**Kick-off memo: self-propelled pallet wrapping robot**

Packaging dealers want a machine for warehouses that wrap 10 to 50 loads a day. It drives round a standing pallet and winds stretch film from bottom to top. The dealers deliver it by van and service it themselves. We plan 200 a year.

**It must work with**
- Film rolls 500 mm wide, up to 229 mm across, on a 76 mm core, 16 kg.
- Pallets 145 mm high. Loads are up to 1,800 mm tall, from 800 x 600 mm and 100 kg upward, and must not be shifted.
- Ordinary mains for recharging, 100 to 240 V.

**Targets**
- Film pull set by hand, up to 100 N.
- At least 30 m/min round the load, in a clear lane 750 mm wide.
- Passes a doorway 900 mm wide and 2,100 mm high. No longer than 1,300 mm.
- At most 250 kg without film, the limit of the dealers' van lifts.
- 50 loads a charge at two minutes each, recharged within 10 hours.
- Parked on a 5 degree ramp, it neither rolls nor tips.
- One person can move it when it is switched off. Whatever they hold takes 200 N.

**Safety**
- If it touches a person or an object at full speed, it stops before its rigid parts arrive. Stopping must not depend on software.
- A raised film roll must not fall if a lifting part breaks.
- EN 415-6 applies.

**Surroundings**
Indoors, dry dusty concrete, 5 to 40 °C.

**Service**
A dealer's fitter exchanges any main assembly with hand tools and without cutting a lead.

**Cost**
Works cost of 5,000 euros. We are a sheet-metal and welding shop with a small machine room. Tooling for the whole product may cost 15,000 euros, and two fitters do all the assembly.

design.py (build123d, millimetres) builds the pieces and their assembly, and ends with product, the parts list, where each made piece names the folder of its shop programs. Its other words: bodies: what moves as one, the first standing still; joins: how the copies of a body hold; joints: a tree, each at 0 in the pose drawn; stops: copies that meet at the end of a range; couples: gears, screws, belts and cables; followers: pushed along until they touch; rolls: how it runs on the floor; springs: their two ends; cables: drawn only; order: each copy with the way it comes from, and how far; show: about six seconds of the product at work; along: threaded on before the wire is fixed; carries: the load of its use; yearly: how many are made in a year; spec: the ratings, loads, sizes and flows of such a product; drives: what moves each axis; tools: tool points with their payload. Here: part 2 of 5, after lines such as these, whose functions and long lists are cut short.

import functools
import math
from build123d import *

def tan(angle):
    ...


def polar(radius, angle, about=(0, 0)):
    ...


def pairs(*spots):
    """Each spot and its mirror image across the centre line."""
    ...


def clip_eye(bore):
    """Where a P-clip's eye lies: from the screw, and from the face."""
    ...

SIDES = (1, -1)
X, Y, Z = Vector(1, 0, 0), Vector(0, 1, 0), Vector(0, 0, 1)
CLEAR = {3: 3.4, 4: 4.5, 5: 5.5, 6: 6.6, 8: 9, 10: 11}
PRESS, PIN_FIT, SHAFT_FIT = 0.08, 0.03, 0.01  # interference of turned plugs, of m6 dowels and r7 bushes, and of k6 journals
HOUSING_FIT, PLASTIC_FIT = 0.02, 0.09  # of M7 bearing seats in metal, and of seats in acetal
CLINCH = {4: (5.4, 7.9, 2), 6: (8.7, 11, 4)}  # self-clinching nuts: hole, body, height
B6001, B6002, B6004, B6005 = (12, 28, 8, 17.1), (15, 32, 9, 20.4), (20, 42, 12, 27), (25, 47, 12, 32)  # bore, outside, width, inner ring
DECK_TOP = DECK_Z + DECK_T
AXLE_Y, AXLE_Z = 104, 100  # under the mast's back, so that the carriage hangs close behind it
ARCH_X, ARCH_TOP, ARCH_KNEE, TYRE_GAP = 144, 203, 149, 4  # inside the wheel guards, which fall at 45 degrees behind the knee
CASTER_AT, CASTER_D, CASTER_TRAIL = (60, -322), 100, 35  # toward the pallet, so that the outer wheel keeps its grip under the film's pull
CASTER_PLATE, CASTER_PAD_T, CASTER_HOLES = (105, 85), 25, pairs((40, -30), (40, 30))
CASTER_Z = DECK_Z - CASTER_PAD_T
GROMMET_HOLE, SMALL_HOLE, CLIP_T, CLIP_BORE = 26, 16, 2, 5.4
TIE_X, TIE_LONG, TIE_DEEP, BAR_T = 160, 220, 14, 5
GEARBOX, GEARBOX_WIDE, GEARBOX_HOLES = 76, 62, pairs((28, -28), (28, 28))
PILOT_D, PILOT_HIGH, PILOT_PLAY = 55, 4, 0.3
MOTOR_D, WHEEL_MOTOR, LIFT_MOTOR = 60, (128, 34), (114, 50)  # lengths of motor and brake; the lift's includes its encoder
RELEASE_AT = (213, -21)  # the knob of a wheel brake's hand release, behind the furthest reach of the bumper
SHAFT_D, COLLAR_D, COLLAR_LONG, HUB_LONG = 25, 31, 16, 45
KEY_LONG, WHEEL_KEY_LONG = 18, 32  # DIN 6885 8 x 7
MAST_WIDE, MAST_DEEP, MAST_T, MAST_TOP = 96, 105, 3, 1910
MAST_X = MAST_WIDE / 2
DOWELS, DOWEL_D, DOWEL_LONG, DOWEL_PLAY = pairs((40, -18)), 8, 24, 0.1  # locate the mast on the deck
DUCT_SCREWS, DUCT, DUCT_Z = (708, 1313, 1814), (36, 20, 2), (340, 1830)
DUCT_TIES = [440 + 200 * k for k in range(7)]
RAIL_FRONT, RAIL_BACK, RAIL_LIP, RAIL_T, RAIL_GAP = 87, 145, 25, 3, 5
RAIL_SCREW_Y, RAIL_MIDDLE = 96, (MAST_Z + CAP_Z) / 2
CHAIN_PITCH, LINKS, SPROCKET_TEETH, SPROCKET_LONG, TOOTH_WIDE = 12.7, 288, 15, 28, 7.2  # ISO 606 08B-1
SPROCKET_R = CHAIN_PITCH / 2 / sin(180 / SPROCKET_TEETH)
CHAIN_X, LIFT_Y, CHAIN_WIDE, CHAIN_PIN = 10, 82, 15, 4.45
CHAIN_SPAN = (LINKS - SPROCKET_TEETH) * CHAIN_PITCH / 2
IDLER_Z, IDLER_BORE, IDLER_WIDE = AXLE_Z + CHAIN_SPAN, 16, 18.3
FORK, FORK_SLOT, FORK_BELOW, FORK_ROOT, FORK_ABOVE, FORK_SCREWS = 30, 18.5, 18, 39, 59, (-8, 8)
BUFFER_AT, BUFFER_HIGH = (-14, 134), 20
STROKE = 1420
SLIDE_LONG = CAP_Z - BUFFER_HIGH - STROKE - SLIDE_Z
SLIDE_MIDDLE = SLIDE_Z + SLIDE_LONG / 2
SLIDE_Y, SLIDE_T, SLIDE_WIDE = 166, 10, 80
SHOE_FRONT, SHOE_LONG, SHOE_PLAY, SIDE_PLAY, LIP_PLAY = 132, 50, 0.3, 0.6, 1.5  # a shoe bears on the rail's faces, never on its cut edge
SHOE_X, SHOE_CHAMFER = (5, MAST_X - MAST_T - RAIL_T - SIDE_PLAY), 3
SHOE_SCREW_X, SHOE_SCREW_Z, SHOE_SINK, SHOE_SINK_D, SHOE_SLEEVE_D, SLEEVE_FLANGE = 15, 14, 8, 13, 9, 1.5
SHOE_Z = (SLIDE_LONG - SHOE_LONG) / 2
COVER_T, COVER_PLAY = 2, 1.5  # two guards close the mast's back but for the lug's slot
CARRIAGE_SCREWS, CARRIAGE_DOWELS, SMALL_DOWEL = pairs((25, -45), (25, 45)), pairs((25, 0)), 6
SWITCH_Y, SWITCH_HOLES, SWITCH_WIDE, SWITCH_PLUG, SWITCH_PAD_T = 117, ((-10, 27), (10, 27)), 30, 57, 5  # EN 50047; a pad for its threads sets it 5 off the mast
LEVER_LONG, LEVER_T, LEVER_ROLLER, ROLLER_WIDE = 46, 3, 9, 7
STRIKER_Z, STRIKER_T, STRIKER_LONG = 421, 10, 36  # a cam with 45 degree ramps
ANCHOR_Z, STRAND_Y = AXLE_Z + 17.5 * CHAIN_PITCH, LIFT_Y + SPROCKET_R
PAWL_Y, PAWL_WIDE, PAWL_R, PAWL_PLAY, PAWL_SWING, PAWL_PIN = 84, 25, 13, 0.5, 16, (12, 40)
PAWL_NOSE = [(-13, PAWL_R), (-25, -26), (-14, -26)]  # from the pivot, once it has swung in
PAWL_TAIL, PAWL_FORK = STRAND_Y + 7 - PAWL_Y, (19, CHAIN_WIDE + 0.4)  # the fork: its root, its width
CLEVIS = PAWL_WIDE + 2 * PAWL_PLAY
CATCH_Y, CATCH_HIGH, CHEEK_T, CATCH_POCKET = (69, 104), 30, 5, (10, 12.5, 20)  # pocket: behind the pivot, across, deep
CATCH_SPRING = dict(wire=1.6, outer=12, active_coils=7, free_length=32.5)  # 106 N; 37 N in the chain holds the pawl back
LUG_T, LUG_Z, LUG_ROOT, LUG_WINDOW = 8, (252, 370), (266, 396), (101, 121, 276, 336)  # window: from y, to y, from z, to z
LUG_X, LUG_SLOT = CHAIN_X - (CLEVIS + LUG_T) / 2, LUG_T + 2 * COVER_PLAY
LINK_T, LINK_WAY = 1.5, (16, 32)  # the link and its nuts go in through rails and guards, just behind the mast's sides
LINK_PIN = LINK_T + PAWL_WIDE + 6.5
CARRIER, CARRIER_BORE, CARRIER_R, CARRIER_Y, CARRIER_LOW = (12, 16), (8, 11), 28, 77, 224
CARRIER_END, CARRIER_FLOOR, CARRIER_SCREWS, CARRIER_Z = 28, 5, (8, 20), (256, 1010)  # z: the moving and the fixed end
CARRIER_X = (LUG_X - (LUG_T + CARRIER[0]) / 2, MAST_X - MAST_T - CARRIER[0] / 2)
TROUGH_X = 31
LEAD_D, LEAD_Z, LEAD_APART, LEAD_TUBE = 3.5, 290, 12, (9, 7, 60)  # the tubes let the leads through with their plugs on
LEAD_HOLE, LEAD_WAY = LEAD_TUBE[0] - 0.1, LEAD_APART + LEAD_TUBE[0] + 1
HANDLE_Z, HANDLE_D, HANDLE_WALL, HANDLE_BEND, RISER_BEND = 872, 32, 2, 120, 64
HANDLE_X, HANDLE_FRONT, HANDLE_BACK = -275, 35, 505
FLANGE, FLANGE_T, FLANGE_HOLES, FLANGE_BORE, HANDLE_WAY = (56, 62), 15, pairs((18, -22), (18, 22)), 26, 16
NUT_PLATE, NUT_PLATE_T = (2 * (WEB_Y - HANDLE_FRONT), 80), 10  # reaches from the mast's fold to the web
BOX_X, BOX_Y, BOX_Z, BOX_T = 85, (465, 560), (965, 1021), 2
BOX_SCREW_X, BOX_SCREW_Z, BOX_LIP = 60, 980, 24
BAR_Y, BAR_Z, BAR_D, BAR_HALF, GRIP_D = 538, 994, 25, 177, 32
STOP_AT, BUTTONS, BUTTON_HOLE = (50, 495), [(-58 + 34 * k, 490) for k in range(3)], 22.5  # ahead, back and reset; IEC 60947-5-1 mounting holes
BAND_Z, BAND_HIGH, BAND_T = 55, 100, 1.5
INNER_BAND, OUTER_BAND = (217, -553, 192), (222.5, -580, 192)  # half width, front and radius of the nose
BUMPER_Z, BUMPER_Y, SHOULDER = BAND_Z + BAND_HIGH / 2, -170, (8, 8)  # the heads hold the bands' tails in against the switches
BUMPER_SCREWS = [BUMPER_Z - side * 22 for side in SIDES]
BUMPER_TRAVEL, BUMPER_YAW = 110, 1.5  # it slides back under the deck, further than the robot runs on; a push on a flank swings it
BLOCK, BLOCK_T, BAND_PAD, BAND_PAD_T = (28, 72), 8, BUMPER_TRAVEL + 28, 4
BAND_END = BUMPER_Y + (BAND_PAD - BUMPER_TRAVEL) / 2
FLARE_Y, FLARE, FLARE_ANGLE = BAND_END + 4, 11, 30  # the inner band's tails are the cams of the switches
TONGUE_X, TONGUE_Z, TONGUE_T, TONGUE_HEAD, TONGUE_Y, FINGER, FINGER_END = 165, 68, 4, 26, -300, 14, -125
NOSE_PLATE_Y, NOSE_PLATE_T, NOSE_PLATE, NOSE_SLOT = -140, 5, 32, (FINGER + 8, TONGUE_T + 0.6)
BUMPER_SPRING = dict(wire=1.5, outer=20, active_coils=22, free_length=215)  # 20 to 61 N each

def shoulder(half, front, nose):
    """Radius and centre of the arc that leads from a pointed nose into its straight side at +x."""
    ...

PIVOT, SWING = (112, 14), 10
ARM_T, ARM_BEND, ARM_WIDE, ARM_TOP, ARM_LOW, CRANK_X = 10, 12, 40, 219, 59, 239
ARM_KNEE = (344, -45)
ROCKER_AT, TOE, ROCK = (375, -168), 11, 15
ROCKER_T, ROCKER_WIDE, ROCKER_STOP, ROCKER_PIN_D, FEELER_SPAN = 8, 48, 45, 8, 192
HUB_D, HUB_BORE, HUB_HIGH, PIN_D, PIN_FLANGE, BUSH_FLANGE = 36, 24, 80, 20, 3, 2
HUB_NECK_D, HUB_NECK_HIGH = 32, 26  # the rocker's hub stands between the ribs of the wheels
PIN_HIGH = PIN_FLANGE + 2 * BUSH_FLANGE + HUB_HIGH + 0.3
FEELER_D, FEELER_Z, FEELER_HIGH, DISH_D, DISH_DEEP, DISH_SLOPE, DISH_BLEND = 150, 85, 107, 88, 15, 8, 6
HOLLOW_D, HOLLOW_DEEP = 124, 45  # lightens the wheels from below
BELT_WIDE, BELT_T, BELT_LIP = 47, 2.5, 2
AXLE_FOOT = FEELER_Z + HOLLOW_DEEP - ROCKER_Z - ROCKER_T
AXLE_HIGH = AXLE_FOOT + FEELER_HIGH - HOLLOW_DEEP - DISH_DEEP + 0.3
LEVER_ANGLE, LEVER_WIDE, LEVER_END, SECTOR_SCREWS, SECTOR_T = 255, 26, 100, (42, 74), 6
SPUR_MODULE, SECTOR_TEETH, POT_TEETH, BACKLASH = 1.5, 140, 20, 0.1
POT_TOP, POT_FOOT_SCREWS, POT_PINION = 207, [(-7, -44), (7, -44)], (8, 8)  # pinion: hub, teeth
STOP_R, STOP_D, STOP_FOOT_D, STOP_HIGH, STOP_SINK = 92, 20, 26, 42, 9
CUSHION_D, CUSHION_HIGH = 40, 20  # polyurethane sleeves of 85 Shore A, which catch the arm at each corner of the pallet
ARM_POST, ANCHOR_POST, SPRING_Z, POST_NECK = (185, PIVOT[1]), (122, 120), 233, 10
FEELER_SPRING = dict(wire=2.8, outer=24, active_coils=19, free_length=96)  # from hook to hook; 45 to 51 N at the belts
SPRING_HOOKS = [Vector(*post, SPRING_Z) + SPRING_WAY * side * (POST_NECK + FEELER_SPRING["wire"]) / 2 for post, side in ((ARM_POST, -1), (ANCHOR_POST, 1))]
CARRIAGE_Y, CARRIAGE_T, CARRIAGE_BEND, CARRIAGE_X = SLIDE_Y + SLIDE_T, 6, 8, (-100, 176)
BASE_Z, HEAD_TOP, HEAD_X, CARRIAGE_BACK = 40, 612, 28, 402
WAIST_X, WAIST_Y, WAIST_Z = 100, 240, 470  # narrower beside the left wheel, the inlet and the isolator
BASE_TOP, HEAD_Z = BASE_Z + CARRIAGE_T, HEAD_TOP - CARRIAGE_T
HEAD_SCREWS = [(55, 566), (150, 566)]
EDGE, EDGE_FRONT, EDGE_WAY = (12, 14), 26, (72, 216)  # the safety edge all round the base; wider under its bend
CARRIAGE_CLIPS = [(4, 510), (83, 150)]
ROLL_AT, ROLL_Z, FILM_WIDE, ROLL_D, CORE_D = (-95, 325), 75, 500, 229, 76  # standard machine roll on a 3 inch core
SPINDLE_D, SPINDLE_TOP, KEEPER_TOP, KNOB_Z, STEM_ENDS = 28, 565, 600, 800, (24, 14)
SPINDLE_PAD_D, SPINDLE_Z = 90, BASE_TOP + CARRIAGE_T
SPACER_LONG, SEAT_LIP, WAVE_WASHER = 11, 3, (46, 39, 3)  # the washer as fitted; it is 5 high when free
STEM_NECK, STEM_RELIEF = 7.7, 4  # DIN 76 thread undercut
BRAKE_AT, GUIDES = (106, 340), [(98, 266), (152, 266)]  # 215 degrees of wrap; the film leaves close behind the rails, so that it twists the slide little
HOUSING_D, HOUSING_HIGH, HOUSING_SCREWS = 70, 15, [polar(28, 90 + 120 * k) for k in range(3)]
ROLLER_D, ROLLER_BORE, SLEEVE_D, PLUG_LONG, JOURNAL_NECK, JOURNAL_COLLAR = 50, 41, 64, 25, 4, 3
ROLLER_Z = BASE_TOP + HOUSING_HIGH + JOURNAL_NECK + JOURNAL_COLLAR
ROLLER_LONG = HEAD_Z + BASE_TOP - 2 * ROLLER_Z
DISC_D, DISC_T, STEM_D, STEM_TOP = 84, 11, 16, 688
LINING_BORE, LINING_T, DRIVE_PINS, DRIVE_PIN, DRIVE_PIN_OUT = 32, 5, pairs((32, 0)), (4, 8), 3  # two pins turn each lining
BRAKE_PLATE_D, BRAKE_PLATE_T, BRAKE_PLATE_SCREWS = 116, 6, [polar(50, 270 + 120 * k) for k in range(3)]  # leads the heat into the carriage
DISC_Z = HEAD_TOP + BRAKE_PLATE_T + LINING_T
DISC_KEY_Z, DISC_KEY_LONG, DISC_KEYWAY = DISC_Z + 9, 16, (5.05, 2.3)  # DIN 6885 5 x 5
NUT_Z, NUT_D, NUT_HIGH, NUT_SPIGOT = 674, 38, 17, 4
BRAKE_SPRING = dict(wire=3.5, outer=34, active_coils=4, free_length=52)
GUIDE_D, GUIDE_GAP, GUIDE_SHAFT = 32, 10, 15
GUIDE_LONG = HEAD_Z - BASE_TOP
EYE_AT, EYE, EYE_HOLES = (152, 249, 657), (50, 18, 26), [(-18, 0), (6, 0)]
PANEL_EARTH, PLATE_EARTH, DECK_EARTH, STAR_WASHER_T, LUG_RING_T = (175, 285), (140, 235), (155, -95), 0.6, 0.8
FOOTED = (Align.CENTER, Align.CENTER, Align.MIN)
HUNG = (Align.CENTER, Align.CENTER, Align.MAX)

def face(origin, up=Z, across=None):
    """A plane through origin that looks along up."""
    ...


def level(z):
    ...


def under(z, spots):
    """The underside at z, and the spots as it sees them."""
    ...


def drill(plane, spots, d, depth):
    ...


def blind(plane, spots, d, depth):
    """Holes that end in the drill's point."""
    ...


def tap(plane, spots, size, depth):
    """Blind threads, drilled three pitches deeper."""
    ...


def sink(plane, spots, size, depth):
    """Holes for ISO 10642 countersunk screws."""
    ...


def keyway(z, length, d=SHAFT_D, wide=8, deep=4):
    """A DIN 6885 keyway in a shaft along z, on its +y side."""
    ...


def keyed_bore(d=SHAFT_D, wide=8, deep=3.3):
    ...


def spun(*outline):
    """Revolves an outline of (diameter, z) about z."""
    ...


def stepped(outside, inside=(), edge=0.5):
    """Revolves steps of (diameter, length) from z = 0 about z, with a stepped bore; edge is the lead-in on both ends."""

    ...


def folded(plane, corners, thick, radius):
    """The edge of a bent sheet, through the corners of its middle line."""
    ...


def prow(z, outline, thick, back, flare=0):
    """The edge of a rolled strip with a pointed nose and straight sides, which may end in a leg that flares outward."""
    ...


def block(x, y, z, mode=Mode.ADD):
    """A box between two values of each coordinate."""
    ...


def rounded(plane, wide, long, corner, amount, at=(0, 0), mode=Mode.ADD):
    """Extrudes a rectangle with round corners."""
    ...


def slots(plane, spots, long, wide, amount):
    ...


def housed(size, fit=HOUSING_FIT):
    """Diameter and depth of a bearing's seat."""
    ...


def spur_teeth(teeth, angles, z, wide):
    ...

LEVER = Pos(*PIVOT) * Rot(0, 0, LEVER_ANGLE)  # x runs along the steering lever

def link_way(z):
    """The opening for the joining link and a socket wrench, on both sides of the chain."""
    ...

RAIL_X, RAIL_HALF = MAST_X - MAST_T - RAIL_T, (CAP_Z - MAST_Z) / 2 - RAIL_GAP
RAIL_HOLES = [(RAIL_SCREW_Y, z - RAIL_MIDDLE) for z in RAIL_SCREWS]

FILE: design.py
def make_rail():
    x, y = RAIL_X + RAIL_T / 2, RAIL_BACK - RAIL_T / 2
    with BuildPart() as rail:
        extrude(folded(Plane.XY, [(x, RAIL_FRONT), (x, y), (RAIL_LIP, y)], RAIL_T, 3), amount=RAIL_HALF, both=True)
        drill(Plane.YZ.offset(RAIL_X + RAIL_T), RAIL_HOLES, CLEAR[4], RAIL_T)
        for end in SIDES:  # at both ends, so that it serves both sides
            link_way(end * (ANCHOR_Z - RAIL_MIDDLE))
    return rail.part


def chain_guard(side, edge, lip=None):
    """Lies inside the rail, carries the nuts for its screws, and reaches across the mast's back to that edge."""
    x, y, front = side * (RAIL_X - COVER_T / 2), SHOE_FRONT - COVER_PLAY - COVER_T / 2, RAIL_FRONT + COVER_T / 2
    corners = [*([(lip, front)] if lip else []), (x, front), (x, y), (edge, y)]
    extrude(folded(Plane.XY, corners, COVER_T, 2), amount=RAIL_HALF, both=True)
    drill(Plane.YZ.offset(x + COVER_T / 2), RAIL_HOLES, CLINCH[4][0], COVER_T)
    link_way(ANCHOR_Z - RAIL_MIDDLE)


def make_left_chain_guard():
    with BuildPart() as guard:
        chain_guard(1, LUG_X + LUG_SLOT / 2, TROUGH_X)
    return guard.part


def make_right_chain_guard():
    back, low, high = Plane.XZ.offset(-RAIL_BACK), LUG_ROOT[0] - 5, LUG_ROOT[1] + STROKE + 5
    with BuildPart() as guard:
        chain_guard(-1, LUG_X + LUG_SLOT / 2 - 1)
        rounded(back, 2 * LUG_SLOT, high - low, 3, 25, (LUG_X + LUG_SLOT / 2, (low + high) / 2 - RAIL_MIDDLE), Mode.SUBTRACT)
        for end in SIDES:  # room for the buffers
            rounded(back, 34, 2 * (BUFFER_HIGH - RAIL_GAP + 2), 3, 25, (BUFFER_AT[0] + 5, end * RAIL_HALF), Mode.SUBTRACT)
    return guard.part


def make_cable_duct():
    wide, deep, thick = DUCT
    x, y = (wide - thick) / 2, MAST_T + thick / 2
    with BuildPart() as duct:
        extrude(folded(level(DUCT_Z[0]), [(-x, MAST_T + deep), (-x, y), (x, y), (x, MAST_T + deep)], thick, 2), amount=DUCT_Z[1] - DUCT_Z[0], dir=Z)
        drill(Plane.XZ.offset(-MAST_T), [(0, z) for z in DUCT_SCREWS], CLINCH[4][0], thick)
        drill(Plane.YZ.offset(wide / 2), [(MAST_T + deep - 5, z) for z in DUCT_TIES], 4, wide)
    return duct.part


def make_idler_fork():
    half = (-FORK / 2, FORK / 2)
    with BuildPart() as fork:
        block(half, half, (-FORK_BELOW, FORK_ABOVE))
        rounded(Plane.XZ.offset(-FORK), FORK_SLOT, 100, 4.5, 2 * FORK, (0, FORK_ROOT - 50), Mode.SUBTRACT)
        drill(Plane.YZ.offset(FORK / 2), [(0, 0)], IDLER_BORE - PIN_FIT, FORK)
        drill(level(FORK_ABOVE), [(0, y) for y in FORK_SCREWS], 8, FORK_ABOVE - FORK_ROOT + 1)
    return fork.part


SHOE_SCREWS = pairs(*((SHOE_SCREW_X, end * SHOE_Z + side * SHOE_SCREW_Z) for end in SIDES for side in SIDES))
LEADS = [LEAD_Z + side * LEAD_APART / 2 for side in SIDES]


def make_slide_plate():
    """With the carriage off, each shoe is unscrewed from behind, slid along its rail past the plate's end, and taken out between the lips."""
    with BuildPart() as plate:
        rounded(Plane.XZ, SLIDE_WIDE, SLIDE_LONG, 5, -SLIDE_T)
        sink(face((0, SLIDE_T, 0), Y), SHOE_SCREWS, 6, SLIDE_T)
        drill(Plane.XZ, CARRIAGE_SCREWS, 8, SLIDE_T)
        drill(Plane.XZ, CARRIAGE_DOWELS, SMALL_DOWEL - PIN_FIT, SLIDE_T)
        drill(Plane.XZ, [(LUG_X, z - SLIDE_MIDDLE) for z in LEADS], LEAD_HOLE, SLIDE_T)
    return plate.part


def make_chain_lug():
    """Reaches from the slide through the guards' slot, and is one cheek of the pawl's clevis."""
    (low, top), (root_low, root_top), (front, back), side = LUG_Z, LUG_ROOT, CATCH_Y, Plane.YZ.offset(LUG_T / 2)
    near, far, sill, head = LUG_WINDOW
    with BuildPart() as lug:
        with BuildSketch(Plane.YZ) as outline:
            Polygon(
                (front, low), (back - root_low + low, low), (back, root_low), (SLIDE_Y, root_low), (SLIDE_Y, root_top),
                (back + root_top - top, root_top), (back, top), (front, top), align=None,
            )
            fillet([v for v in outline.vertices() if v.X < SLIDE_Y - 1], 4)
        extrude(amount=LUG_T / 2, both=True)
        rounded(side, far - near, head - sill, 4, -LUG_T, ((near + far) / 2, (sill + head) / 2), Mode.SUBTRACT)
        drill(side, [(PAWL_Y, ANCHOR_Z)], PAWL_PIN[0] - PIN_FIT, LUG_T)
        drill(side, [(CARRIER_Y, CARRIER_Z[0] + z) for z in CARRIER_SCREWS], CLEAR[4], LUG_T)
        block((-LUG_T, LUG_T), ((near + far) / 2, SLIDE_Y), [LEAD_Z + end * LEAD_WAY / 2 for end in SIDES], Mode.SUBTRACT)
    return lug.part


def make_catch_block():
    """Stops the pawl both ways and holds its spring; z = 0 lies on the pawl."""
    behind, d, deep = CATCH_POCKET
    with BuildPart() as stop:
        block((-CLEVIS / 2, CLEVIS / 2), [y - PAWL_Y for y in CATCH_Y], (0, CATCH_HIGH))
        blind(*under(0, [(0, behind)]), d, deep)
    return stop.part


def make_catch_cheek():
    """The clevis's other side; the origin is on the pivot."""
    (front, back), low, top = CATCH_Y, -PAWL_R - 1, PAWL_R + CATCH_HIGH - 4
    with BuildPart() as cheek:
        rounded(Plane.YZ, back - front - 2, top - low, 4, CHEEK_T, ((front + back) / 2 - PAWL_Y, (low + top) / 2))
        drill(Plane.YZ.offset(CHEEK_T), [(0, 0)], PAWL_PIN[0] - PIN_FIT, CHEEK_T)
    return cheek.part


def pawl_blank():
    """As the chain holds it, with the origin on its pivot."""
    nose = [tuple(Vector(point).rotate(Axis.Z, PAWL_SWING))[:2] for point in PAWL_NOSE]
    side = Plane.YZ.offset(PAWL_WIDE / 2)
    with BuildPart() as pawl:
        with BuildSketch(Plane.YZ) as outline:
            Polygon((PAWL_TAIL, -PAWL_R), (PAWL_TAIL, PAWL_R), (-PAWL_R * tan(PAWL_SWING / 2), PAWL_R), *nose, (PAWL_R, -PAWL_R), align=None)
            fillet([v for v in outline.vertices() if abs(v.X) < 3], PAWL_R)
            fillet(outline.vertices().group_by(Axis.X)[-1], 4)
        extrude(amount=PAWL_WIDE / 2, both=True)
        drill(side, [(0, 0)], PAWL_PIN[0] + 0.1, PAWL_WIDE)
        drill(side, [(STRAND_Y - PAWL_Y, end * CHAIN_PITCH / 2) for end in SIDES], 4.5, PAWL_WIDE)
    return pawl.part


def make_catch_pawl():
    """Its fork straddles the chain, so that the joining link's pins are in double shear."""
    blank, (root, wide) = pawl_blank(), PAWL_FORK
    with BuildPart() as pawl:
        add(blank)
        block((-wide / 2, wide / 2), (root, PAWL_TAIL), (-PAWL_R - 1, PAWL_R + 1), Mode.SUBTRACT)
    return pawl.part


def make_catch_spring():
    return coil(CATCH_SPRING, CATCH_POCKET[2])


def make_shoe():
    """Polyethylene, which slides dry on the stainless rail with a friction of 0.1 to 0.2."""
    front, spots = Plane.XZ.offset(-SHOE_FRONT), [(SHOE_SCREW_X, side * SHOE_SCREW_Z) for side in SIDES]
    with BuildPart() as shoe:
        block(SHOE_X, (SHOE_FRONT, SLIDE_Y), (-SHOE_LONG / 2, SHOE_LONG / 2))
        block((RAIL_LIP - LIP_PLAY, MAST_X), (RAIL_BACK - RAIL_T - SHOE_PLAY, RAIL_BACK + SHOE_PLAY), (-SHOE_LONG, SHOE_LONG), Mode.SUBTRACT)
        chamfer(shoe.edges().filter_by(Axis.Z).group_by(Axis.X)[-1].sort_by(Axis.Y)[1:3], SHOE_CHAMFER)
        drill(front, spots, SHOE_SLEEVE_D, SLIDE_Y - SHOE_FRONT)
        drill(front, spots, SHOE_SINK_D, SHOE_SINK)
    return shoe.part


# Handle

HANDLE_PATH = [
    (-MAST_X - FLANGE_T, HANDLE_FRONT, HANDLE_Z), (HANDLE_X, HANDLE_FRONT, HANDLE_Z), (HANDLE_X, HANDLE_BACK, HANDLE_Z),
    (0, HANDLE_BACK, HANDLE_Z), (0, HANDLE_BACK, BOX_Z[0]),
]


def make_handle_tube():
    start, first, second, third, end = map(Vector, HANDLE_PATH)
    with BuildPart() as tube:
        with BuildLine() as path:
            middle = (second + third) / 2
            FilletPolyline(start, first, second, middle, radius=HANDLE_BEND)
            FilletPolyline(middle, third, end, radius=RISER_BEND)
        with BuildSketch(face(start, -X)):
            Circle(HANDLE_D / 2)
            Circle(HANDLE_D / 2 - HANDLE_WALL, mode=Mode.SUBTRACT)
        sweep(path=path.wire())
    return tube.part


def make_handle_flange():
    with BuildPart() as flange:
        rounded(Plane.XY, *FLANGE, 8, FLANGE_T)
        drill(level(FLANGE_T), FLANGE_HOLES, CLEAR[6], FLANGE_T)
        drill(level(FLANGE_T), [(0, 0)], FLANGE_BORE, FLANGE_T)
    return flange.part


def make_nut_plate():
    with BuildPart() as plate:
        rounded(Plane.XY, *NUT_PLATE, 4, NUT_PLATE_T)
        drill(level(NUT_PLATE_T), FLANGE_HOLES, 6, NUT_PLATE_T)
        drill(level(NUT_PLATE_T), [(0, 0)], FLANGE_BORE, NUT_PLATE_T)
    return plate.part


def make_button_box():
    """A tray whose two ends carry the handlebar and whose two lips take the lid's screws."""
    front, back, x, z = BOX_Y[0] + BOX_T, BOX_Y[1] - BOX_T, BOX_X - BOX_T / 2, BOX_Z[0] + BOX_T / 2
    top, lip = BOX_Z[1] - BOX_T - 0.5, BOX_Z[0] + BOX_LIP
    with BuildPart() as box:
        ends = folded(Plane.XZ.offset(-front - 5), [(-x, top), (-x, z), (x, z), (x, top)], BOX_T, 2)
        extrude(ends, amount=back - front - 10, dir=Y)
        lips = folded(Plane.YZ, [(front + BOX_T / 2, lip), (front + BOX_T / 2, z), (back - BOX_T / 2, z), (back - BOX_T / 2, lip)], BOX_T, 2)
        extrude(lips, amount=BOX_X - 6, both=True)
        drill(level(BOX_Z[0] + BOX_T), [(0, HANDLE_BACK)], HANDLE_WAY, BOX_T)
        drill(Plane.YZ.offset(BOX_X), [(BAR_Y, BAR_Z)], BAR_D + 0.3, 2 * BOX_X)
        drill(Plane.XZ.offset(-front), pairs((BOX_SCREW_X, BOX_SCREW_Z)), CLINCH[4][0], back - front)
    return box.part


def make_box_lid():
    front, back, z = BOX_Y[0] + BOX_T / 2, BOX_Y[1] - BOX_T / 2, BOX_Z[1] - BOX_T / 2
    with BuildPart() as lid:
        extrude(folded(Plane.YZ, [(front, BOX_Z[0]), (front, z), (back, z), (back, BOX_Z[0])], BOX_T, 2), amount=BOX_X, both=True)
        drill(level(BOX_Z[1]), [STOP_AT, *BUTTONS], BUTTON_HOLE, BOX_T)
        drill(Plane.XZ.offset(-BOX_Y[0]), pairs((BOX_SCREW_X, BOX_SCREW_Z)), CLEAR[4], BOX_Y[1] - BOX_Y[0])
    return lid.part


def make_handlebar():
    with BuildPart() as bar:
        stepped([(BAR_D, 2 * BAR_HALF)], [(BAR_D - 2 * HANDLE_WALL, 2 * BAR_HALF)], 0)
    return bar.part


# Bumper


def bumper_slots(plane, depth, y=0, z=0):
    """The shoulder screws stand at the rear ends of these slots until the bumper is pushed."""
    spots = [(BUMPER_Y - BUMPER_TRAVEL / 2 - y, height - z) for height in BUMPER_SCREWS]
    slots(plane.offset(-depth), spots, BUMPER_TRAVEL + SHOULDER[0], SHOULDER[0] + 0.4, 2 * depth)


def band(outline, back, flare=0):
    with BuildPart() as strip:
        extrude(prow(BAND_Z, outline, BAND_T, back, flare), amount=BAND_HIGH, dir=Z)
        fillet([edge for edge in strip.edges() if edge.length < 1.1 * BAND_T and edge.geom_type == GeomType.LINE and edge.center().Y > back - 1], 4)
        bumper_slots(Plane.YZ, outline[0] + 1)
    return strip.part


def make_inner_band():
    return band(INNER_BAND, FLARE_Y, FLARE)


def make_outer_band():
    return band(OUTER_BAND, BAND_END)


def make_band_pad():
    with BuildPart() as pad:
        rounded(Plane.XY, BAND_PAD, BAND_HIGH, 4, BAND_PAD_T)
        bumper_slots(Plane.XY, BAND_PAD_T, BUMPER_Y - BUMPER_TRAVEL / 2, BUMPER_Z)
    return pad.part


def make_bumper_tongue():
    """Its head follows the inner band, rides in the skirt and seats the spring; its finger runs in the nose plate."""
    radius, centre = shoulder(*INNER_BAND)
    with BuildPart() as tongue:
        with BuildSketch() as outline:
            with Locations((TONGUE_X, TONGUE_Y)):
                Rectangle(TONGUE_HEAD, radius, align=(Align.CENTER, Align.MAX))
            with Locations(centre):
                Circle(radius - BAND_T, mode=Mode.INTERSECT)
            with Locations((TONGUE_X, TONGUE_Y)):
                Rectangle(FINGER, FINGER_END - TONGUE_Y, align=(Align.CENTER, Align.MIN))
            chamfer(outline.vertices().group_by(Axis.Y)[-1], 2)
        extrude(amount=TONGUE_T / 2, both=True)
    return tongue.part


def coil(spring, fitted):
    with BuildPart() as tube:
        stepped([(spring["outer"], fitted)], [(spring["outer"] - 2 * spring["wire"], fitted)], 0)
    return tube.part


def make_bumper_spring():
    return coil(BUMPER_SPRING, NOSE_PLATE_Y - TONGUE_Y)


# Feeler

ROCKER = Pos(*ROCKER_AT) * Rot(0, 0, 90 + TOE)  # x runs from the front wheel to the rear one
ROCKER_PIN = polar(ROCKER_STOP, 90 + TOE, ROCKER_AT)
FEELERS = [polar(side * FEELER_SPAN / 2, 90 + TOE, ROCKER_AT) for side in SIDES]


def make_feeler_arm():
    """Steering lever, crank and curved outer arm in one blank."""
    top, low, x = ARM_TOP - ARM_T / 2, ARM_LOW + ARM_T / 2, CRANK_X - ARM_T / 2
    front, back, half, foot = PIVOT[1] - ARM_WIDE / 2, PIVOT[1] + ARM_WIDE / 2, ARM_WIDE / 2, CRANK_X + ARM_BEND + 4
    with BuildPart() as arm:
        extrude(folded(Plane.XZ, [(0, top), (x, top), (x, low), (420, low)], ARM_T, ARM_BEND), amount=250, both=True)
        with BuildSketch(level(ARM_LOW - 1)) as plan:
            knee, end = Vector(ARM_KNEE), Vector(ROCKER_AT)
            across, square = Vector(polar(half, 40)), Vector(polar(half, 14))
            Polygon((PIVOT[0], front), (foot, front), knee - across, end - square, end + square, knee + across, (foot + 6, back), (PIVOT[0], back), align=None)
            fillet([v for v in plan.vertices() if (Vector(v) - knee).length < ARM_WIDE], 80)
            with Locations(PIVOT, ROCKER_AT):
                Circle(HUB_D / 2 + 7)
            with Locations(LEVER):
                Rectangle(LEVER_END, LEVER_WIDE, align=(Align.MIN, Align.CENTER))
        extrude(amount=ARM_TOP, mode=Mode.INTERSECT)
        drill(level(ARM_TOP), [PIVOT], HUB_D + 0.2, ARM_T)
        drill(level(ARM_TOP), [polar(r, LEVER_ANGLE, PIVOT) for r in SECTOR_SCREWS], 6, ARM_T)
        drill(level(ARM_LOW + ARM_T), [ROCKER_PIN], ROCKER_PIN_D - PIN_FIT, ARM_T)
        sink(*under(ARM_TOP - ARM_T, [ARM_POST]), 6, ARM_T)
        sink(face((*ROCKER_AT, ARM_LOW), -Z), [(0, 0)], 8, ARM_T)
    return arm.part


def make_pivot_hub():
    with BuildPart() as hub:
        stepped([(HUB_D, HUB_HIGH - HUB_NECK_HIGH), (HUB_NECK_D, HUB_NECK_HIGH)], [(HUB_BORE - PIN_FIT, HUB_HIGH)])
    return hub.part


def make_pivot_pin():
    with BuildPart() as pin:
        stepped([(32, PIN_FLANGE), (PIN_D - 0.06, PIN_HIGH - PIN_FLANGE)])
        tap(level(PIN_HIGH), [(0, 0)], 8, 14)
        tap(face((0, 0, 0), -Z), [(0, 0)], 8, 14)
    return pin.part


def sector_blank():
    tip, step = SPUR_MODULE * (SECTOR_TEETH / 2 + 1), 360 / SECTOR_TEETH
    with BuildPart() as sector:
        with BuildSketch() as outline:
            neck, wing = (SECTOR_SCREWS[1] + 4, LEVER_WIDE / 2), polar(tip - 11, 5.5 * step)
            half = [(SECTOR_SCREWS[0] - 12, LEVER_WIDE / 2), neck, wing, polar(tip + 10, 5.5 * step)]
            Polygon(*((x, -y) for x, y in half), *half[::-1], align=None)
            Circle(tip, mode=Mode.INTERSECT)
        extrude(amount=SECTOR_T)
        drill(level(SECTOR_T), [(r, 0) for r in SECTOR_SCREWS], CLEAR[6], SECTOR_T)
    return sector.part

def make_sector():
    """Seven-to-one against the potentiometer's pinion; its origin is the arm's pivot."""
    blank = sector_blank()
    with BuildPart() as sector:
        add(blank)
        spur_teeth(SECTOR_TEETH, [k * 360 / SECTOR_TEETH for k in range(-5, 6)], 0, SECTOR_T)
    return sector.part


def make_pot_pinion():
    hub, wide = POT_PINION
    with BuildPart() as pinion:
        stepped([(SPUR_MODULE * (POT_TEETH + 2), wide), (18, hub)], [(6, hub + wide)], 0.3)
        spur_teeth(POT_TEETH, [k * 360 / POT_TEETH for k in range(POT_TEETH)], 0, wide)
        drill(face((0, 9, wide + hub / 2), Y), [(0, 0)], 4, 9)
    return pinion.part


def make_pot_bracket():
    top, foot = POT_TOP - DECK_TOP - 1, 1
    with BuildPart() as bracket:
        extrude(folded(Plane.YZ, [(13, top), (-26, top), (-26, foot), (-54, foot)], 2, 2), amount=14, both=True)
        drill(level(top + 1), [(0, 0)], 10.2, 2)
        slots(Plane.XY, POT_FOOT_SCREWS, CLEAR[5] + 2, CLEAR[5], 2)  # set the mesh of the teeth
    return bracket.part


def make_stop_post():
    with BuildPart() as post:
        stepped([(STOP_FOOT_D, STOP_HIGH - CUSHION_HIGH), (STOP_D, CUSHION_HIGH)], [(8.5, STOP_HIGH - STOP_SINK), (14, STOP_SINK)])
    return post.part


def make_stop_sleeve():
    with BuildPart() as sleeve:
        stepped([(CUSHION_D, CUSHION_HIGH)], [(STOP_D, CUSHION_HIGH)], 0)
    return sleeve.part


def spring_post(foot):
    """A post on that level, with a groove for the spring's hook."""
    stepped([(16, SPRING_Z - foot - 2), (POST_NECK, 4), (16, 3)])


def make_arm_post():
    with BuildPart() as post:
        spring_post(ARM_TOP)
        drill(face((0, 0, 0), -Z), [(0, 0)], 6, SPRING_Z - ARM_TOP + 5)
    return post.part


def make_anchor_post():
    with BuildPart() as post:
        spring_post(DECK_TOP)
        tap(face((0, 0, 0), -Z), [(0, 0)], 8, 14)
    return post.part


def make_feeler_spring():
    """Its coils, and two hooks that lie level and bear on the far sides of the posts' necks"""
    fitted, outer, wire = (SPRING_HOOKS[1] - SPRING_HOOKS[0]).length, FEELER_SPRING["outer"], FEELER_SPRING["wire"]
    with BuildPart() as spring:
        with Locations((0, 0, fitted / 2)):
            Cylinder(outer / 2, fitted - 2 * (outer - wire))
            Cylinder(outer / 2 - wire, fitted, mode=Mode.SUBTRACT)
        with BuildSketch(Plane.XZ), Locations((0, fitted / 2)):
            SlotOverall(fitted, outer - 0.2, rotation=90)
            SlotOverall(fitted - wire, outer - 2 * wire + 0.2, rotation=90, mode=Mode.SUBTRACT)
        extrude(amount=wire / 4, both=True)
    return spring.part


def make_rocker():
    with BuildPart() as rocker:
        with BuildSketch():
            SlotCenterToCenter(FEELER_SPAN, ROCKER_WIDE)
            Circle(HUB_D / 2 + 10)
            Circle(HUB_D / 2 + 0.1, mode=Mode.SUBTRACT)
            with Locations((-FEELER_SPAN / 2, 0)):
                SlotCenterToCenter(8, CLEAR[8], mode=Mode.SUBTRACT)  # tensions the belts
            with BuildLine(mode=Mode.PRIVATE) as swing:
                CenterArc((0, 0), ROCKER_STOP, -ROCK + 0.5, 2 * ROCK - 1)
            SlotArc(swing.wire(), ROCKER_PIN_D + 0.8, mode=Mode.SUBTRACT)
        extrude(amount=ROCKER_T)
        sink(face((FEELER_SPAN / 2, 0, 0), -Z), [(0, 0)], 8, ROCKER_T)
    return rocker.part


def make_feeler_axle():
    with BuildPart() as axle:
        stepped([(20, AXLE_FOOT), (B6002[0] + SHAFT_FIT, AXLE_HIGH - AXLE_FOOT)])
        tap(level(AXLE_HIGH), [(0, 0)], 8, 14)
        tap(face((0, 0, 0), -Z), [(0, 0)], 8, 14)
    return axle.part


def make_feeler_wheel():
    """Dished on top and hollow below, with a rib that keeps the two belts apart."""
    seat, wide = housed(B6002, PLASTIC_FIT)
    half = lambda d, deep: [
        (B6002[1] - 6, deep + wide), (seat, deep + wide), (seat, deep + 0.5), (seat + 1, deep), (d - 2 * DISH_SLOPE, deep),
        (d, 0), (FEELER_D + 2, 0), (FEELER_D + 2, BELT_LIP), (FEELER_D, BELT_LIP), (FEELER_D, BELT_LIP + BELT_WIDE),
        (FEELER_D + 2 * BELT_T, BELT_LIP + BELT_WIDE),
    ]
    with BuildPart() as wheel:
        spun(*half(HOLLOW_D, HOLLOW_DEEP), *((d, FEELER_HIGH - z) for d, z in half(DISH_D, DISH_DEEP)[::-1]))
        rims = (DISH_D / 2, DISH_D / 2 - DISH_SLOPE)
        fillet(wheel.edges().filter_by(GeomType.CIRCLE).filter_by(lambda edge: round(edge.radius, 2) in rims), DISH_BLEND)
    return wheel.part


# Film carriage


BRAKE_SCREWS = [(BRAKE_AT[0] + x, BRAKE_AT[1] + y) for x, y in HOUSING_SCREWS]


def carriage_plan():
    left, right = CARRIAGE_X
    with BuildSketch() as plan:
        Polygon(
            (left, CARRIAGE_Y), (WAIST_X, CARRIAGE_Y), (WAIST_X, WAIST_Y), (right, WAIST_Y), (right, CARRIAGE_BACK), (0, CARRIAGE_BACK),
            (left - 50, ROLL_AT[1] + 45), (left - 50, ROLL_AT[1] - 40), (left, ROLL_AT[1] - 90), align=None,
        )
        fillet([v for v in plan.vertices() if v.Y > CARRIAGE_Y + 1], 22)
    return plan.sketch


def make_carriage_frame():
    y, z, (left, right) = CARRIAGE_Y + CARRIAGE_T / 2, BASE_Z + CARRIAGE_T / 2, CARRIAGE_X
    front, top = Plane.XZ.offset(-CARRIAGE_Y), HEAD_Z - CARRIAGE_BEND - 2
    with BuildPart() as frame:
        extrude(folded(Plane.YZ, [(y, WAIST_Z), (y, z), (CARRIAGE_BACK, z)], CARRIAGE_T, CARRIAGE_BEND), amount=250, both=True)
        extrude(carriage_plan(), amount=HEAD_TOP, dir=Z, mode=Mode.INTERSECT)
        with BuildSketch(front):
            Polygon((left, WAIST_Z), (WAIST_X, WAIST_Z), (right, WAIST_Z + right - WAIST_X), (right, top), (HEAD_X - 20, top), align=None)
        extrude(amount=-CARRIAGE_T)
        drill(front, [(x, SLIDE_MIDDLE + up) for x, up in CARRIAGE_SCREWS], CLEAR[8], CARRIAGE_T)
        drill(front, HEAD_SCREWS, CLEAR[6], CARRIAGE_T)
        drill(front, CARRIAGE_CLIPS, 5, CARRIAGE_T)
        slots(face((LUG_X, CARRIAGE_Y, LEAD_Z), Y, Z), [(0, 0)], LEAD_WAY + 1, LEAD_TUBE[0] + 2, CARRIAGE_T)
        drill(level(BASE_TOP), [EDGE_WAY], SMALL_HOLE, CARRIAGE_T)
        drill(front, [(x, SLIDE_MIDDLE + up) for x, up in CARRIAGE_DOWELS], SMALL_DOWEL + DOWEL_PLAY, CARRIAGE_T)
        drill(level(BASE_TOP), [ROLL_AT], CLEAR[10], CARRIAGE_T)
        drill(level(BASE_TOP), GUIDES, CLEAR[6], CARRIAGE_T)
        sink(*under(BASE_Z, BRAKE_SCREWS), 5, CARRIAGE_T)
    return frame.part


def make_carriage_head():
    y, z, top = CARRIAGE_Y + 1.5 * CARRIAGE_T, HEAD_TOP - CARRIAGE_T / 2, level(HEAD_TOP)
    with BuildPart() as head:
        edge = folded(Plane.YZ.offset(HEAD_X), [(y, HEAD_SCREWS[0][1] - 16), (y, z), (CARRIAGE_BACK, z)], CARRIAGE_T, CARRIAGE_BEND)
        extrude(edge, amount=CARRIAGE_X[1] - HEAD_X, dir=X)
        fillet(head.edges().filter_by(Axis.Z).group_by(Axis.Y)[-1], 20)
        drill(Plane.XZ.offset(-CARRIAGE_Y - CARRIAGE_T), HEAD_SCREWS, 6, CARRIAGE_T)
        drill(top, GUIDES, CLEAR[6], CARRIAGE_T)
        drill(top, [BRAKE_AT], STEM_D + 4, CARRIAGE_T)
        sink(top, BRAKE_SCREWS, 5, CARRIAGE_T)
        drill(top, [(BRAKE_AT[0] + x, BRAKE_AT[1] + y) for x, y in BRAKE_PLATE_SCREWS], 5, CARRIAGE_T)
    return head.part


def make_brake_plate():
    """The film brake's rubbing face."""
    with BuildPart() as plate:
        Cylinder(BRAKE_PLATE_D / 2, BRAKE_PLATE_T, align=FOOTED)
        drill(level(BRAKE_PLATE_T), [(0, 0)], STEM_D + 4, BRAKE_PLATE_T)
        drill(level(BRAKE_PLATE_T), BRAKE_PLATE_SCREWS, CLEAR[5], BRAKE_PLATE_T)
    return plate.part


def make_striker():
    """y = 0 lies on the carriage."""
    deep, half = CARRIAGE_Y - SWITCH_Y - LEVER_LONG, STRIKER_LONG / 2
    with BuildPart() as cam:
        with BuildSketch(Plane.YZ):
            Polygon((0, -half - deep), (0, half + deep), (-deep, half), (-deep, -half), align=None)
        extrude(amount=STRIKER_T / 2, both=True)
    return cam.part


def make_spindle_pad():
    """Doubles the base under the spindle; the roll's lining rubs on its bare face."""
    with BuildPart() as pad:
        Cylinder(SPINDLE_PAD_D / 2, CARRIAGE_T, align=FOOTED)
        drill(level(CARRIAGE_T), [(0, 0)], CLEAR[10], CARRIAGE_T)
    return pad.part


def make_spindle():
    with BuildPart() as spindle:
        seat = SPACER_LONG + B6005[2]
        stepped([(B6005[0] + SHAFT_FIT, seat), (SPINDLE_D, SPINDLE_TOP - SPINDLE_Z - seat)], edge=1)
        tap(face((0, 0, 0), -Z), [(0, 0)], 10, 22)
    return spindle.part


def make_roll_seat():
    """Its cone enters the 76 mm core. It floats on a 6005 bearing and stands on a lining, which the roll's weight and a wave washer press down."""
    bore, flange = B6005[1] + 0.1, ROLL_Z - SPINDLE_Z - LINING_T
    with BuildPart() as cone:
        spun(
            (38, 0), (98, 0), (100, 1), (100, flange - 1), (98, flange), (CORE_D - 0.2, flange), (CORE_D - 0.2, flange + 15), (CORE_D - 10, flange + 35),
            (bore + 2, flange + 35), (bore, flange + 34), (bore, SEAT_LIP), (38, SEAT_LIP),
        )
        blind(*under(0, DRIVE_PINS), DRIVE_PIN[0] - 0.1, DRIVE_PIN[1] - DRIVE_PIN_OUT)
    return cone.part


def make_roll_keeper():
    """Drops into the top of the core and runs on the spindle's end; z = 0 lies on the roll."""
    top, end = KEEPER_TOP - ROLL_Z - FILM_WIDE, SPINDLE_TOP - ROLL_Z - FILM_WIDE + 5
    with BuildPart() as cone:
        spun(
            (SPINDLE_D + 4, -45), (CORE_D - 10, -45), (CORE_D - 0.2, -20), (CORE_D - 0.2, 0), (88, 0), (90, 1), (90, 10), (40, top),
            (10, top), (10, end), (SPINDLE_D + 0.5, end), (SPINDLE_D + 0.5, -42),
        )
    return cone.part


def make_keeper_stem():
    with BuildPart() as stem:
        relief = (STEM_NECK, STEM_RELIEF)
        stepped([(10, STEM_ENDS[0] - STEM_RELIEF), relief, (16, KNOB_Z - KEEPER_TOP), relief, (10, STEM_ENDS[1] - STEM_RELIEF)], edge=1)
    return stem.part


def make_bearing_housing():
    seat, wide = housed(B6004)
    with BuildPart() as housing:
        stepped([(HOUSING_D, HOUSING_HIGH)], [(B6004[1] - 6, HOUSING_HIGH - wide), (seat, wide)])
        drill(level(HOUSING_HIGH), HOUSING_SCREWS, 5, HOUSING_HIGH)
    return housing.part


def make_brake_tube():
    with BuildPart() as tube:
        seat = (ROLLER_BORE, PLUG_LONG + 2)
        stepped([(ROLLER_D, ROLLER_LONG)], [seat, (ROLLER_D - 10, ROLLER_LONG - 2 * seat[1]), seat])
    return tube.part


def make_brake_sleeve():
    with BuildPart() as sleeve:
        stepped([(SLEEVE_D, FILM_WIDE + 10)], [(ROLLER_D, FILM_WIDE + 10)], 0)
    return sleeve.part


JOURNAL = [(ROLLER_BORE + PRESS, PLUG_LONG), (ROLLER_D, JOURNAL_COLLAR), (26, JOURNAL_NECK), (B6004[0] + SHAFT_FIT, B6004[2])]
JOURNAL_Z = ROLLER_Z + ROLLER_LONG - PLUG_LONG


def make_lower_journal():
    with BuildPart() as journal:
        stepped(JOURNAL, edge=1)
    return journal.part


def make_upper_journal():
    with BuildPart() as journal:
        stepped([*JOURNAL, (STEM_D, STEM_TOP - JOURNAL_Z - sum(length for _, length in JOURNAL))], edge=1)
        keyway(DISC_KEY_Z - JOURNAL_Z, DISC_KEY_LONG, STEM_D, 5, 3)
    return journal.part


def make_brake_disc():
    with BuildPart() as disc:
        stepped([(DISC_D, DISC_T), (26, 6)], [(STEM_D + 0.1, DISC_T + 6)])
        keyed_bore(STEM_D + 0.1, *DISC_KEYWAY)
        drill(level(DISC_T), DRIVE_PINS, DRIVE_PIN[0] - PIN_FIT, DISC_T)
    return disc.part


def make_brake_spring():
    return coil(BRAKE_SPRING, NUT_Z - DISC_Z - DISC_T)


def make_tension_nut():
    with BuildPart() as nut:
        stepped([(26, NUT_SPIGOT), (NUT_D, NUT_HIGH)], [(STEM_D, NUT_HIGH + NUT_SPIGOT)], 0.8)
    return nut.part


def make_guide_tube():
    long, seat = GUIDE_LONG - 2 * GUIDE_GAP, housed(B6001)
    with BuildPart() as tube:
        stepped([(GUIDE_D, long)], [seat, (GUIDE_D - 8, long - 2 * seat[1]), seat], 0.3)
    return tube.part


def make_guide_shaft():
    end = (B6001[0] + SHAFT_FIT, GUIDE_GAP + B6001[2])
    with BuildPart() as shaft:
        stepped([end, (GUIDE_SHAFT, GUIDE_LONG - 2 * end[1]), end])
        tap(level(GUIDE_LONG), [(0, 0)], 6, 12)
        tap(face((0, 0, 0), -Z), [(0, 0)], 6, 12)
    return shaft.part


def make_photocell_bracket():
    x, y, z = EYE_AT
    with BuildPart() as bracket:
        extrude(folded(Plane.YZ.offset(x), [(y + 1, z + EYE[2] / 2), (y + 1, HEAD_TOP + 1), (y + 30, HEAD_TOP + 1)], 2, 2), amount=EYE[0] / 2 - 1, both=True)
        drill(level(HEAD_TOP + 2), GUIDES[1:], CLEAR[6], 2)
        drill(Plane.XZ.offset(-y), [(x + u, z + v) for u, v in EYE_HOLES], CLEAR[3], 2)
    return bracket.part


# Standard parts

CAP_HEADS = {4: (7, 3), 5: (8.5, 4), 6: (10, 5), 8: (13, 6), 10: (16, 8)}  # head, key
BUTTON_HEADS = {4: (7.6, 2.2, 2.5), 5: (9.5, 2.75, 3), 6: (10.5, 3.3, 4), 8: (14, 4.4, 5)}  # head, height, key
SHOULDER_HEADS = {8: (6, 9.5, 13, 5.5, 4), 10: (8, 13, 16, 7, 5)}  # ISO 7379: thread, its length, head, height, key
NUTS = {3: (5.5, 2.4), 4: (7, 3.2), 6: (10, 5.2), 8: (13, 4), 10: (16, 5), 12: (14, 3), 16: (19, 3), 22: (27, 4)}  # across flats, height
LOCK_NUTS = {3: 4, 4: 5, 6: 7}  # height with the nylon ring


def hexagon(z, flats, amount, mode=Mode.ADD):
    with BuildSketch(level(z)) as outline:
        RegularPolygon(flats / 2, 6, major_radius=False)
    extrude(outline.sketch, amount=amount, mode=mode)


def shank(d, length):
    return [(0, -length), (0.8 * d, -length), (d, 0.1 * d - length)]


@functools.cache
def make_cap_screw(d, length):
    head, key = CAP_HEADS[d]
    with BuildPart() as screw:
        spun(*shank(d, length), (d, 0), (head, 0), (head, 0.9 * d), (0.9 * head, d), (0, d))
        hexagon(d, key, -0.55 * d, Mode.SUBTRACT)
    return screw.part


@functools.cache
def make_button_screw(d, length):
    head, high, key = BUTTON_HEADS[d]
    with BuildPart() as screw:
        spun(*shank(d, length), (d, 0), (head, 0), (head, 0.15 * high), (0.9 * head, 0.4 * high), (1.25 * key, high), (0, high))
        hexagon(high, key, -0.6 * high, Mode.SUBTRACT)
    return screw.part


@functools.cache
def make_sunk_screw(d, length):
    with BuildPart() as screw:
        spun(*shank(d, length), (d, -0.62 * d), (2.24 * d, 0), (0, 0))
        hexagon(0, BUTTON_HEADS[d][2], -0.4 * d, Mode.SUBTRACT)
    return screw.part


@functools.cache
def make_pan_screw(length):
    with BuildPart() as screw:
        spun(*shank(3, length), (3, 0), (5.6, 0), (5.6, 1.1), (3.2, 2.4), (0, 2.4))
    return screw.part


@functools.cache
def make_set_screw(d, length):
    with BuildPart() as screw:
        spun(*shank(d, length), (d, 0), (0, 0))
        hexagon(0, d / 2, -2, Mode.SUBTRACT)
    return screw.part


@functools.cache
def make_shoulder_screw(d, length):
    size, long, head, high, key = SHOULDER_HEADS[d]
    top = length + high
    with BuildPart() as screw:
        spun(*shank(size, long), (size, 0), (d, 0), (d, length), (head, length), (head, top - 0.5), (head - 1, top), (0, top))
        hexagon(top, key, -0.55 * high, Mode.SUBTRACT)
    return screw.part


@functools.cache
def make_nut(d):
    flats, high = NUTS[d]
    with BuildPart() as nut:
        hexagon(0, flats, high)
        if d in LOCK_NUTS:
            spun((0, high), (0.94 * flats, high), (0.8 * flats, LOCK_NUTS[d]), (0, LOCK_NUTS[d]))
        Cylinder(d / 2, 20, mode=Mode.SUBTRACT)
    return nut.part


@functools.cache
def make_clinch_nut(d):
    hole, body, high = CLINCH[d]
    with BuildPart() as nut:
        spun((d, -0.9), (hole, -0.9), (hole, 0), (body, 0), (body, high), (d, high))
    return nut.part


@functools.cache
def make_earth_stud():
    with BuildPart() as stud:
        spun((0, 0), (4, 0), (4, 11.5), (3.1, 12), (0, 12))
    return stud.part


@functools.cache
def make_cable_clip(bore=CLIP_BORE, squeeze=0):
    reach, high = clip_eye(bore)
    with BuildPart() as clip:
        block((-5.5, reach), (-5, 5), (0, CLIP_T))
        with Locations((reach, 0, high)):
            Cylinder(bore / 2 + 1.3, 10, rotation=(90, 0, 0))
            Cylinder((bore - squeeze) / 2, 10, rotation=(90, 0, 0), mode=Mode.SUBTRACT)
        drill(level(CLIP_T), [(0, 0)], CLEAR[5], CLIP_T)
    return clip.part


@functools.cache
def make_ring(outside, bore, high, edge=0):
    with BuildPart() as ring:
        stepped([(outside, high)], [(bore, high)], edge)
    return ring.part


def make_outer_ring(size):
    return make_ring(size[1], size[3], size[2])


def make_inner_ring(size):
    return make_ring(size[3], size[0], size[2])


@functools.cache
def make_pin(d, length):
    with BuildPart() as pin:
        stepped([(d, length)], edge=0.6)
    return pin.part


@functools.cache
def make_key(length, d=SHAFT_D, wide=8, high=7, deep=4):
    """A DIN 6885 A key, as it lies in its shaft."""
    with BuildPart() as key:
        with BuildSketch(face((0, d / 2 - deep, 0), Y, Z)):
            SlotOverall(length, wide)
        extrude(amount=high)
    return key.part


@functools.cache
def make_tie_rod():
    with BuildPart() as rod:
        spun(*shank(6, TIE_LONG), (6, 0), (0, 0))
    return rod.part


@functools.cache
def make_shoe_sleeve():
    """A threaded insert, which takes the screw's load past the plastic."""
    long = SLIDE_Y - SHOE_FRONT - SHOE_SINK
    with BuildPart() as sleeve:
        stepped([(SHOE_SLEEVE_D + PLASTIC_FIT, long), (SHOE_SINK_D - 0.5, SLEEVE_FLANGE)], [(6, long + SLEEVE_FLANGE)], 0)
    return sleeve.part


def make_bush():
    with BuildPart() as bush:
        stepped([(32, BUSH_FLANGE), (HUB_BORE, 14)], [(PIN_D, BUSH_FLANGE + 14)], 0.3)
    return bush.part


@functools.cache
def make_grommet(hole, bore, wall):
    """A flange on one face of the wall and a lip on the other."""
    with BuildPart() as grommet:
        spun((bore, -wall - 3), (hole - 1, -wall - 3), (hole + 1.2, -wall), (hole, -wall), (hole, 0), (hole + 4, 0), (hole + 3, 1.5), (bore, 1.5))
    return grommet.part


@functools.cache
def make_earth_lug():
    with BuildPart() as lug:
        Cylinder(4, LUG_RING_T, align=FOOTED)
        block((0, 9), (-2, 2), (0, LUG_RING_T))
        with Locations((11, 0, 2.2)):
            Cylinder(2.1, 8, rotation=(0, 90, 0))
        drill(level(LUG_RING_T), [(0, 0)], 4.3, LUG_RING_T)
    return lug.part


def make_buffer():
    with BuildPart() as buffer:
        spun(*shank(6, 8), (6, 0), (20, 0), (20, BUFFER_HIGH - 2), (16, BUFFER_HIGH), (0, BUFFER_HIGH))
    return buffer.part


# Bought drive parts


def gearmotor(motor, brake, knob=None):
    """A permanent-magnet motor with its spring brake, along -x from a sealed bevel gearbox; z = 0 is the mounting face."""
    r, middle, start = MOTOR_D / 2, -GEARBOX_WIDE / 2, -GEARBOX / 2
    tail, end = start - motor, start - motor - brake
    with BuildPart() as case:
        rounded(Plane.XY, GEARBOX, GEARBOX, 6, -GEARBOX_WIDE)
        spun((0, 0), (PILOT_D, 0), (PILOT_D, PILOT_HIGH - 1), (PILOT_D - 2, PILOT_HIGH), (0, PILOT_HIGH))
        with BuildSketch(level(middle)):
            Polygon(
                (start, 0), (start, r), (start - 14, r), (start - 14, r - 1), (tail + 22, r - 1), (tail + 22, r), (tail, r), (tail, r - 2),
                (end + 2, r - 2), (end, r - 4), (end, 0), align=None,
            )
        revolve(axis=Axis((0, 0, middle), X))
        if knob:
            lever = knob - Vector(tail - 6, 0, middle)
            with Locations(face(knob, lever, Y)):
                Cylinder(3, lever.length, align=HUNG)
                Cylinder(7, 14, align=HUNG)
        drill(level(PILOT_HIGH), [(0, 0)], COLLAR_D + 0.1, PILOT_HIGH + 20)
        tap(Plane.XY, GEARBOX_HOLES, 8, 13)
    return case.part


def make_wheel_motor():
    """Its brake has a hand release, which is reached behind the skirt's end."""
    return gearmotor(*WHEEL_MOTOR, knob=Vector(RELEASE_AT[1] - AXLE_Y, 0, RELEASE_AT[0] - ARCH_X))


def make_lift_motor():
    return gearmotor(*LIFT_MOTOR)


def output_shaft(hub, key):
    """A gear motor's own shaft, for a hub of that length."""
    end = COLLAR_LONG + hub - 0.5
    with BuildPart() as shaft:
        spun((0, -19.9), (COLLAR_D, -19.9), (COLLAR_D, COLLAR_LONG), (SHAFT_D, COLLAR_LONG), (SHAFT_D, end - 1), (SHAFT_D - 2, end), (0, end))
        tap(level(end), [(0, 0)], 8, 18)
        keyway(COLLAR_LONG + hub / 2, key)
    return shaft.part


def make_wheel_motor_shaft():
    return output_shaft(HUB_LONG, WHEEL_KEY_LONG)


def make_lift_motor_shaft():
    return output_shaft(SPROCKET_LONG, KEY_LONG)


def make_wheel_centre():
    with BuildPart() as wheel:
        spun((0, 0), (54, 0), (58, 22), (156, 22), (160, 5), (170, 5), (170, 55), (160, 55), (156, 30), (58, 30), (54, HUB_LONG), (0, HUB_LONG))
        with PolarLocations(53, 6), Locations((0, 0, 28)):
            Box(52, 5, 32)
        keyed_bore()
    return wheel.part


def make_tyre():
    with BuildPart() as tyre:
        spun((170, 5), (2 * AXLE_Z - 8, 5), (2 * AXLE_Z, 10), (2 * AXLE_Z, 50), (2 * AXLE_Z - 8, 55), (170, 55))
    return tyre.part


def make_caster_plate():
    with BuildPart() as plate:
        rounded(Plane.XY, *CASTER_PLATE, 10, -4)
        spun((0, -4), (70, -4), (70, -14), (20, -14), (20, -24), (0, -24))
        drill(Plane.XY, CASTER_HOLES, CLEAR[8], 4)
    return plate.part


def make_caster_fork():
    axle = CASTER_D / 2 - CASTER_Z
    with BuildPart() as fork:
        with BuildSketch(Plane.YZ) as cheek:
            Polygon((-26, -20), (34, -20), (CASTER_TRAIL + 15, axle - 14), (CASTER_TRAIL - 13, axle - 14), align=None)
            fillet(cheek.vertices().group_by(Axis.Y)[0], 10)
        extrude(amount=25, both=True)
        block((-21, 21), (-80, 80), (-26, -CASTER_Z), Mode.SUBTRACT)
        spun((0, -14), (74, -14), (74, -26), (0, -26))
        drill(level(-14), [(0, 0)], 20.1, 10.1)
        with Locations((0, CASTER_TRAIL, axle)):
            Cylinder(6, 58, rotation=(0, 90, 0))
    return fork.part


def make_caster_wheel():
    half = [(12.1, 20.8), (32, 20.8), (36, 8), (CASTER_D - 32, 8), (CASTER_D - 26, 18), (CASTER_D - 8, 18), (CASTER_D, 13)]
    with BuildPart() as wheel:
        spun(*half, *((d, -z) for d, z in half[::-1]))
    return wheel.part


def sprocket_teeth():
    """ISO 606 08B teeth about z = 0, with a roller seat on +x."""
    with BuildSketch() as plan:
        Circle(SPROCKET_R + 2.6)
        with PolarLocations(SPROCKET_R, SPROCKET_TEETH):
            Circle(4.35, mode=Mode.SUBTRACT)
            Polygon((-2.2, -3.7), (5, -7.6), (5, 7.6), (-2.2, 3.7), align=None, mode=Mode.SUBTRACT)
    extrude(plan.sketch, amount=TOOTH_WIDE / 2, both=True)


def make_sprocket():
    with BuildPart() as sprocket:
        sprocket_teeth()
        Cylinder(22.5, SPROCKET_LONG - TOOTH_WIDE / 2, align=FOOTED)
        keyed_bore()
    return sprocket.part


def make_idler():
    with BuildPart() as idler:
        sprocket_teeth()
        Cylinder(22, 12)
        Cylinder(12, 20, mode=Mode.SUBTRACT)
    return idler.part


def make_chain():
    """The closed loop, from the sprocket's centre up along y; z is across the chain."""
    straight = (LINKS - SPROCKET_TEETH) // 2
    with BuildPart() as chain:
        for side in SIDES:
            with BuildSketch(level(side * 3.9)):
                with Locations((0, CHAIN_SPAN / 2)):
                    SlotCenterToCenter(CHAIN_SPAN, 2 * SPROCKET_R + 11.8, rotation=90)
                    SlotCenterToCenter(CHAIN_SPAN, 2 * SPROCKET_R - 11.8, rotation=90, mode=Mode.SUBTRACT)
            extrude(amount=side * (CHAIN_WIDE / 2 - 3.9))
        rollers = [(SPROCKET_R, k * CHAIN_PITCH) for k in range(1, straight + 1)] + [polar(SPROCKET_R, -360 * k / SPROCKET_TEETH) for k in range(8)]
        with Locations(rollers + [(-x, CHAIN_SPAN - y) for x, y in rollers]):
            Cylinder(4.25, 7.8)
        drill(level(CHAIN_WIDE / 2), [(SPROCKET_R, ANCHOR_Z - AXLE_Z + end * CHAIN_PITCH / 2) for end in SIDES], 4.5, CHAIN_WIDE)  # the bushes of its two ends
    return chain.part


def make_joining_link():
    """Its two long pins pass through the pawl's fork and the chain's two ends; their M4 threads lie outside the fork."""
    with BuildPart() as link:
        with BuildSketch():
            SlotCenterToCenter(CHAIN_PITCH, 11)
        extrude(amount=LINK_T)
        with Locations(pairs((CHAIN_PITCH / 2, 0))):
            Cylinder(CHAIN_PIN / 2, LINK_T + PAWL_WIDE - 1, align=FOOTED)
            Cylinder(2, LINK_PIN, align=FOOTED)
    return link.part


def carrier_end(x, z):
    """An end bracket of the energy chain: a channel with two threaded inserts in its floor, which lies toward +x."""
    half, floor = CARRIER[0] / 2, face((x + CARRIER[0] / 2, CARRIER_Y, z), X)
    block((x - half, x + half), [CARRIER_Y + side * CARRIER[1] / 2 for side in SIDES], (z, z + CARRIER_END))
    block((x - half, x + half - CARRIER_FLOOR), [CARRIER_Y + side * CARRIER_BORE[1] / 2 for side in SIDES], (z, z + CARRIER_END), Mode.SUBTRACT)
    drill(floor, [(0, up) for up in CARRIER_SCREWS], 4, CARRIER_FLOOR)


def make_energy_chain():
    (moving, fixed), back = CARRIER_X, Plane.XZ.offset(-CARRIER_Y)
    with BuildPart() as carrier:
        for (thick, wide), mode in ((CARRIER, Mode.ADD), (CARRIER_BORE, Mode.SUBTRACT)):
            with BuildSketch(back):
                with BuildLine():
                    Line((moving, CARRIER_Z[0]), (moving, CARRIER_LOW))
                    ThreePointArc((moving, CARRIER_LOW), (moving + CARRIER_R, CARRIER_LOW - CARRIER_R), (fixed, CARRIER_LOW))
                    Line((fixed, CARRIER_LOW), (fixed, CARRIER_Z[1]))
                trace(line_width=thick)
            extrude(amount=wide / 2, both=True, mode=mode)
        carrier_end(fixed, CARRIER_Z[1])
    return carrier.part


def make_energy_chain_end():
    with BuildPart() as end:
        carrier_end(CARRIER_X[0], CARRIER_Z[0])
    return end.part
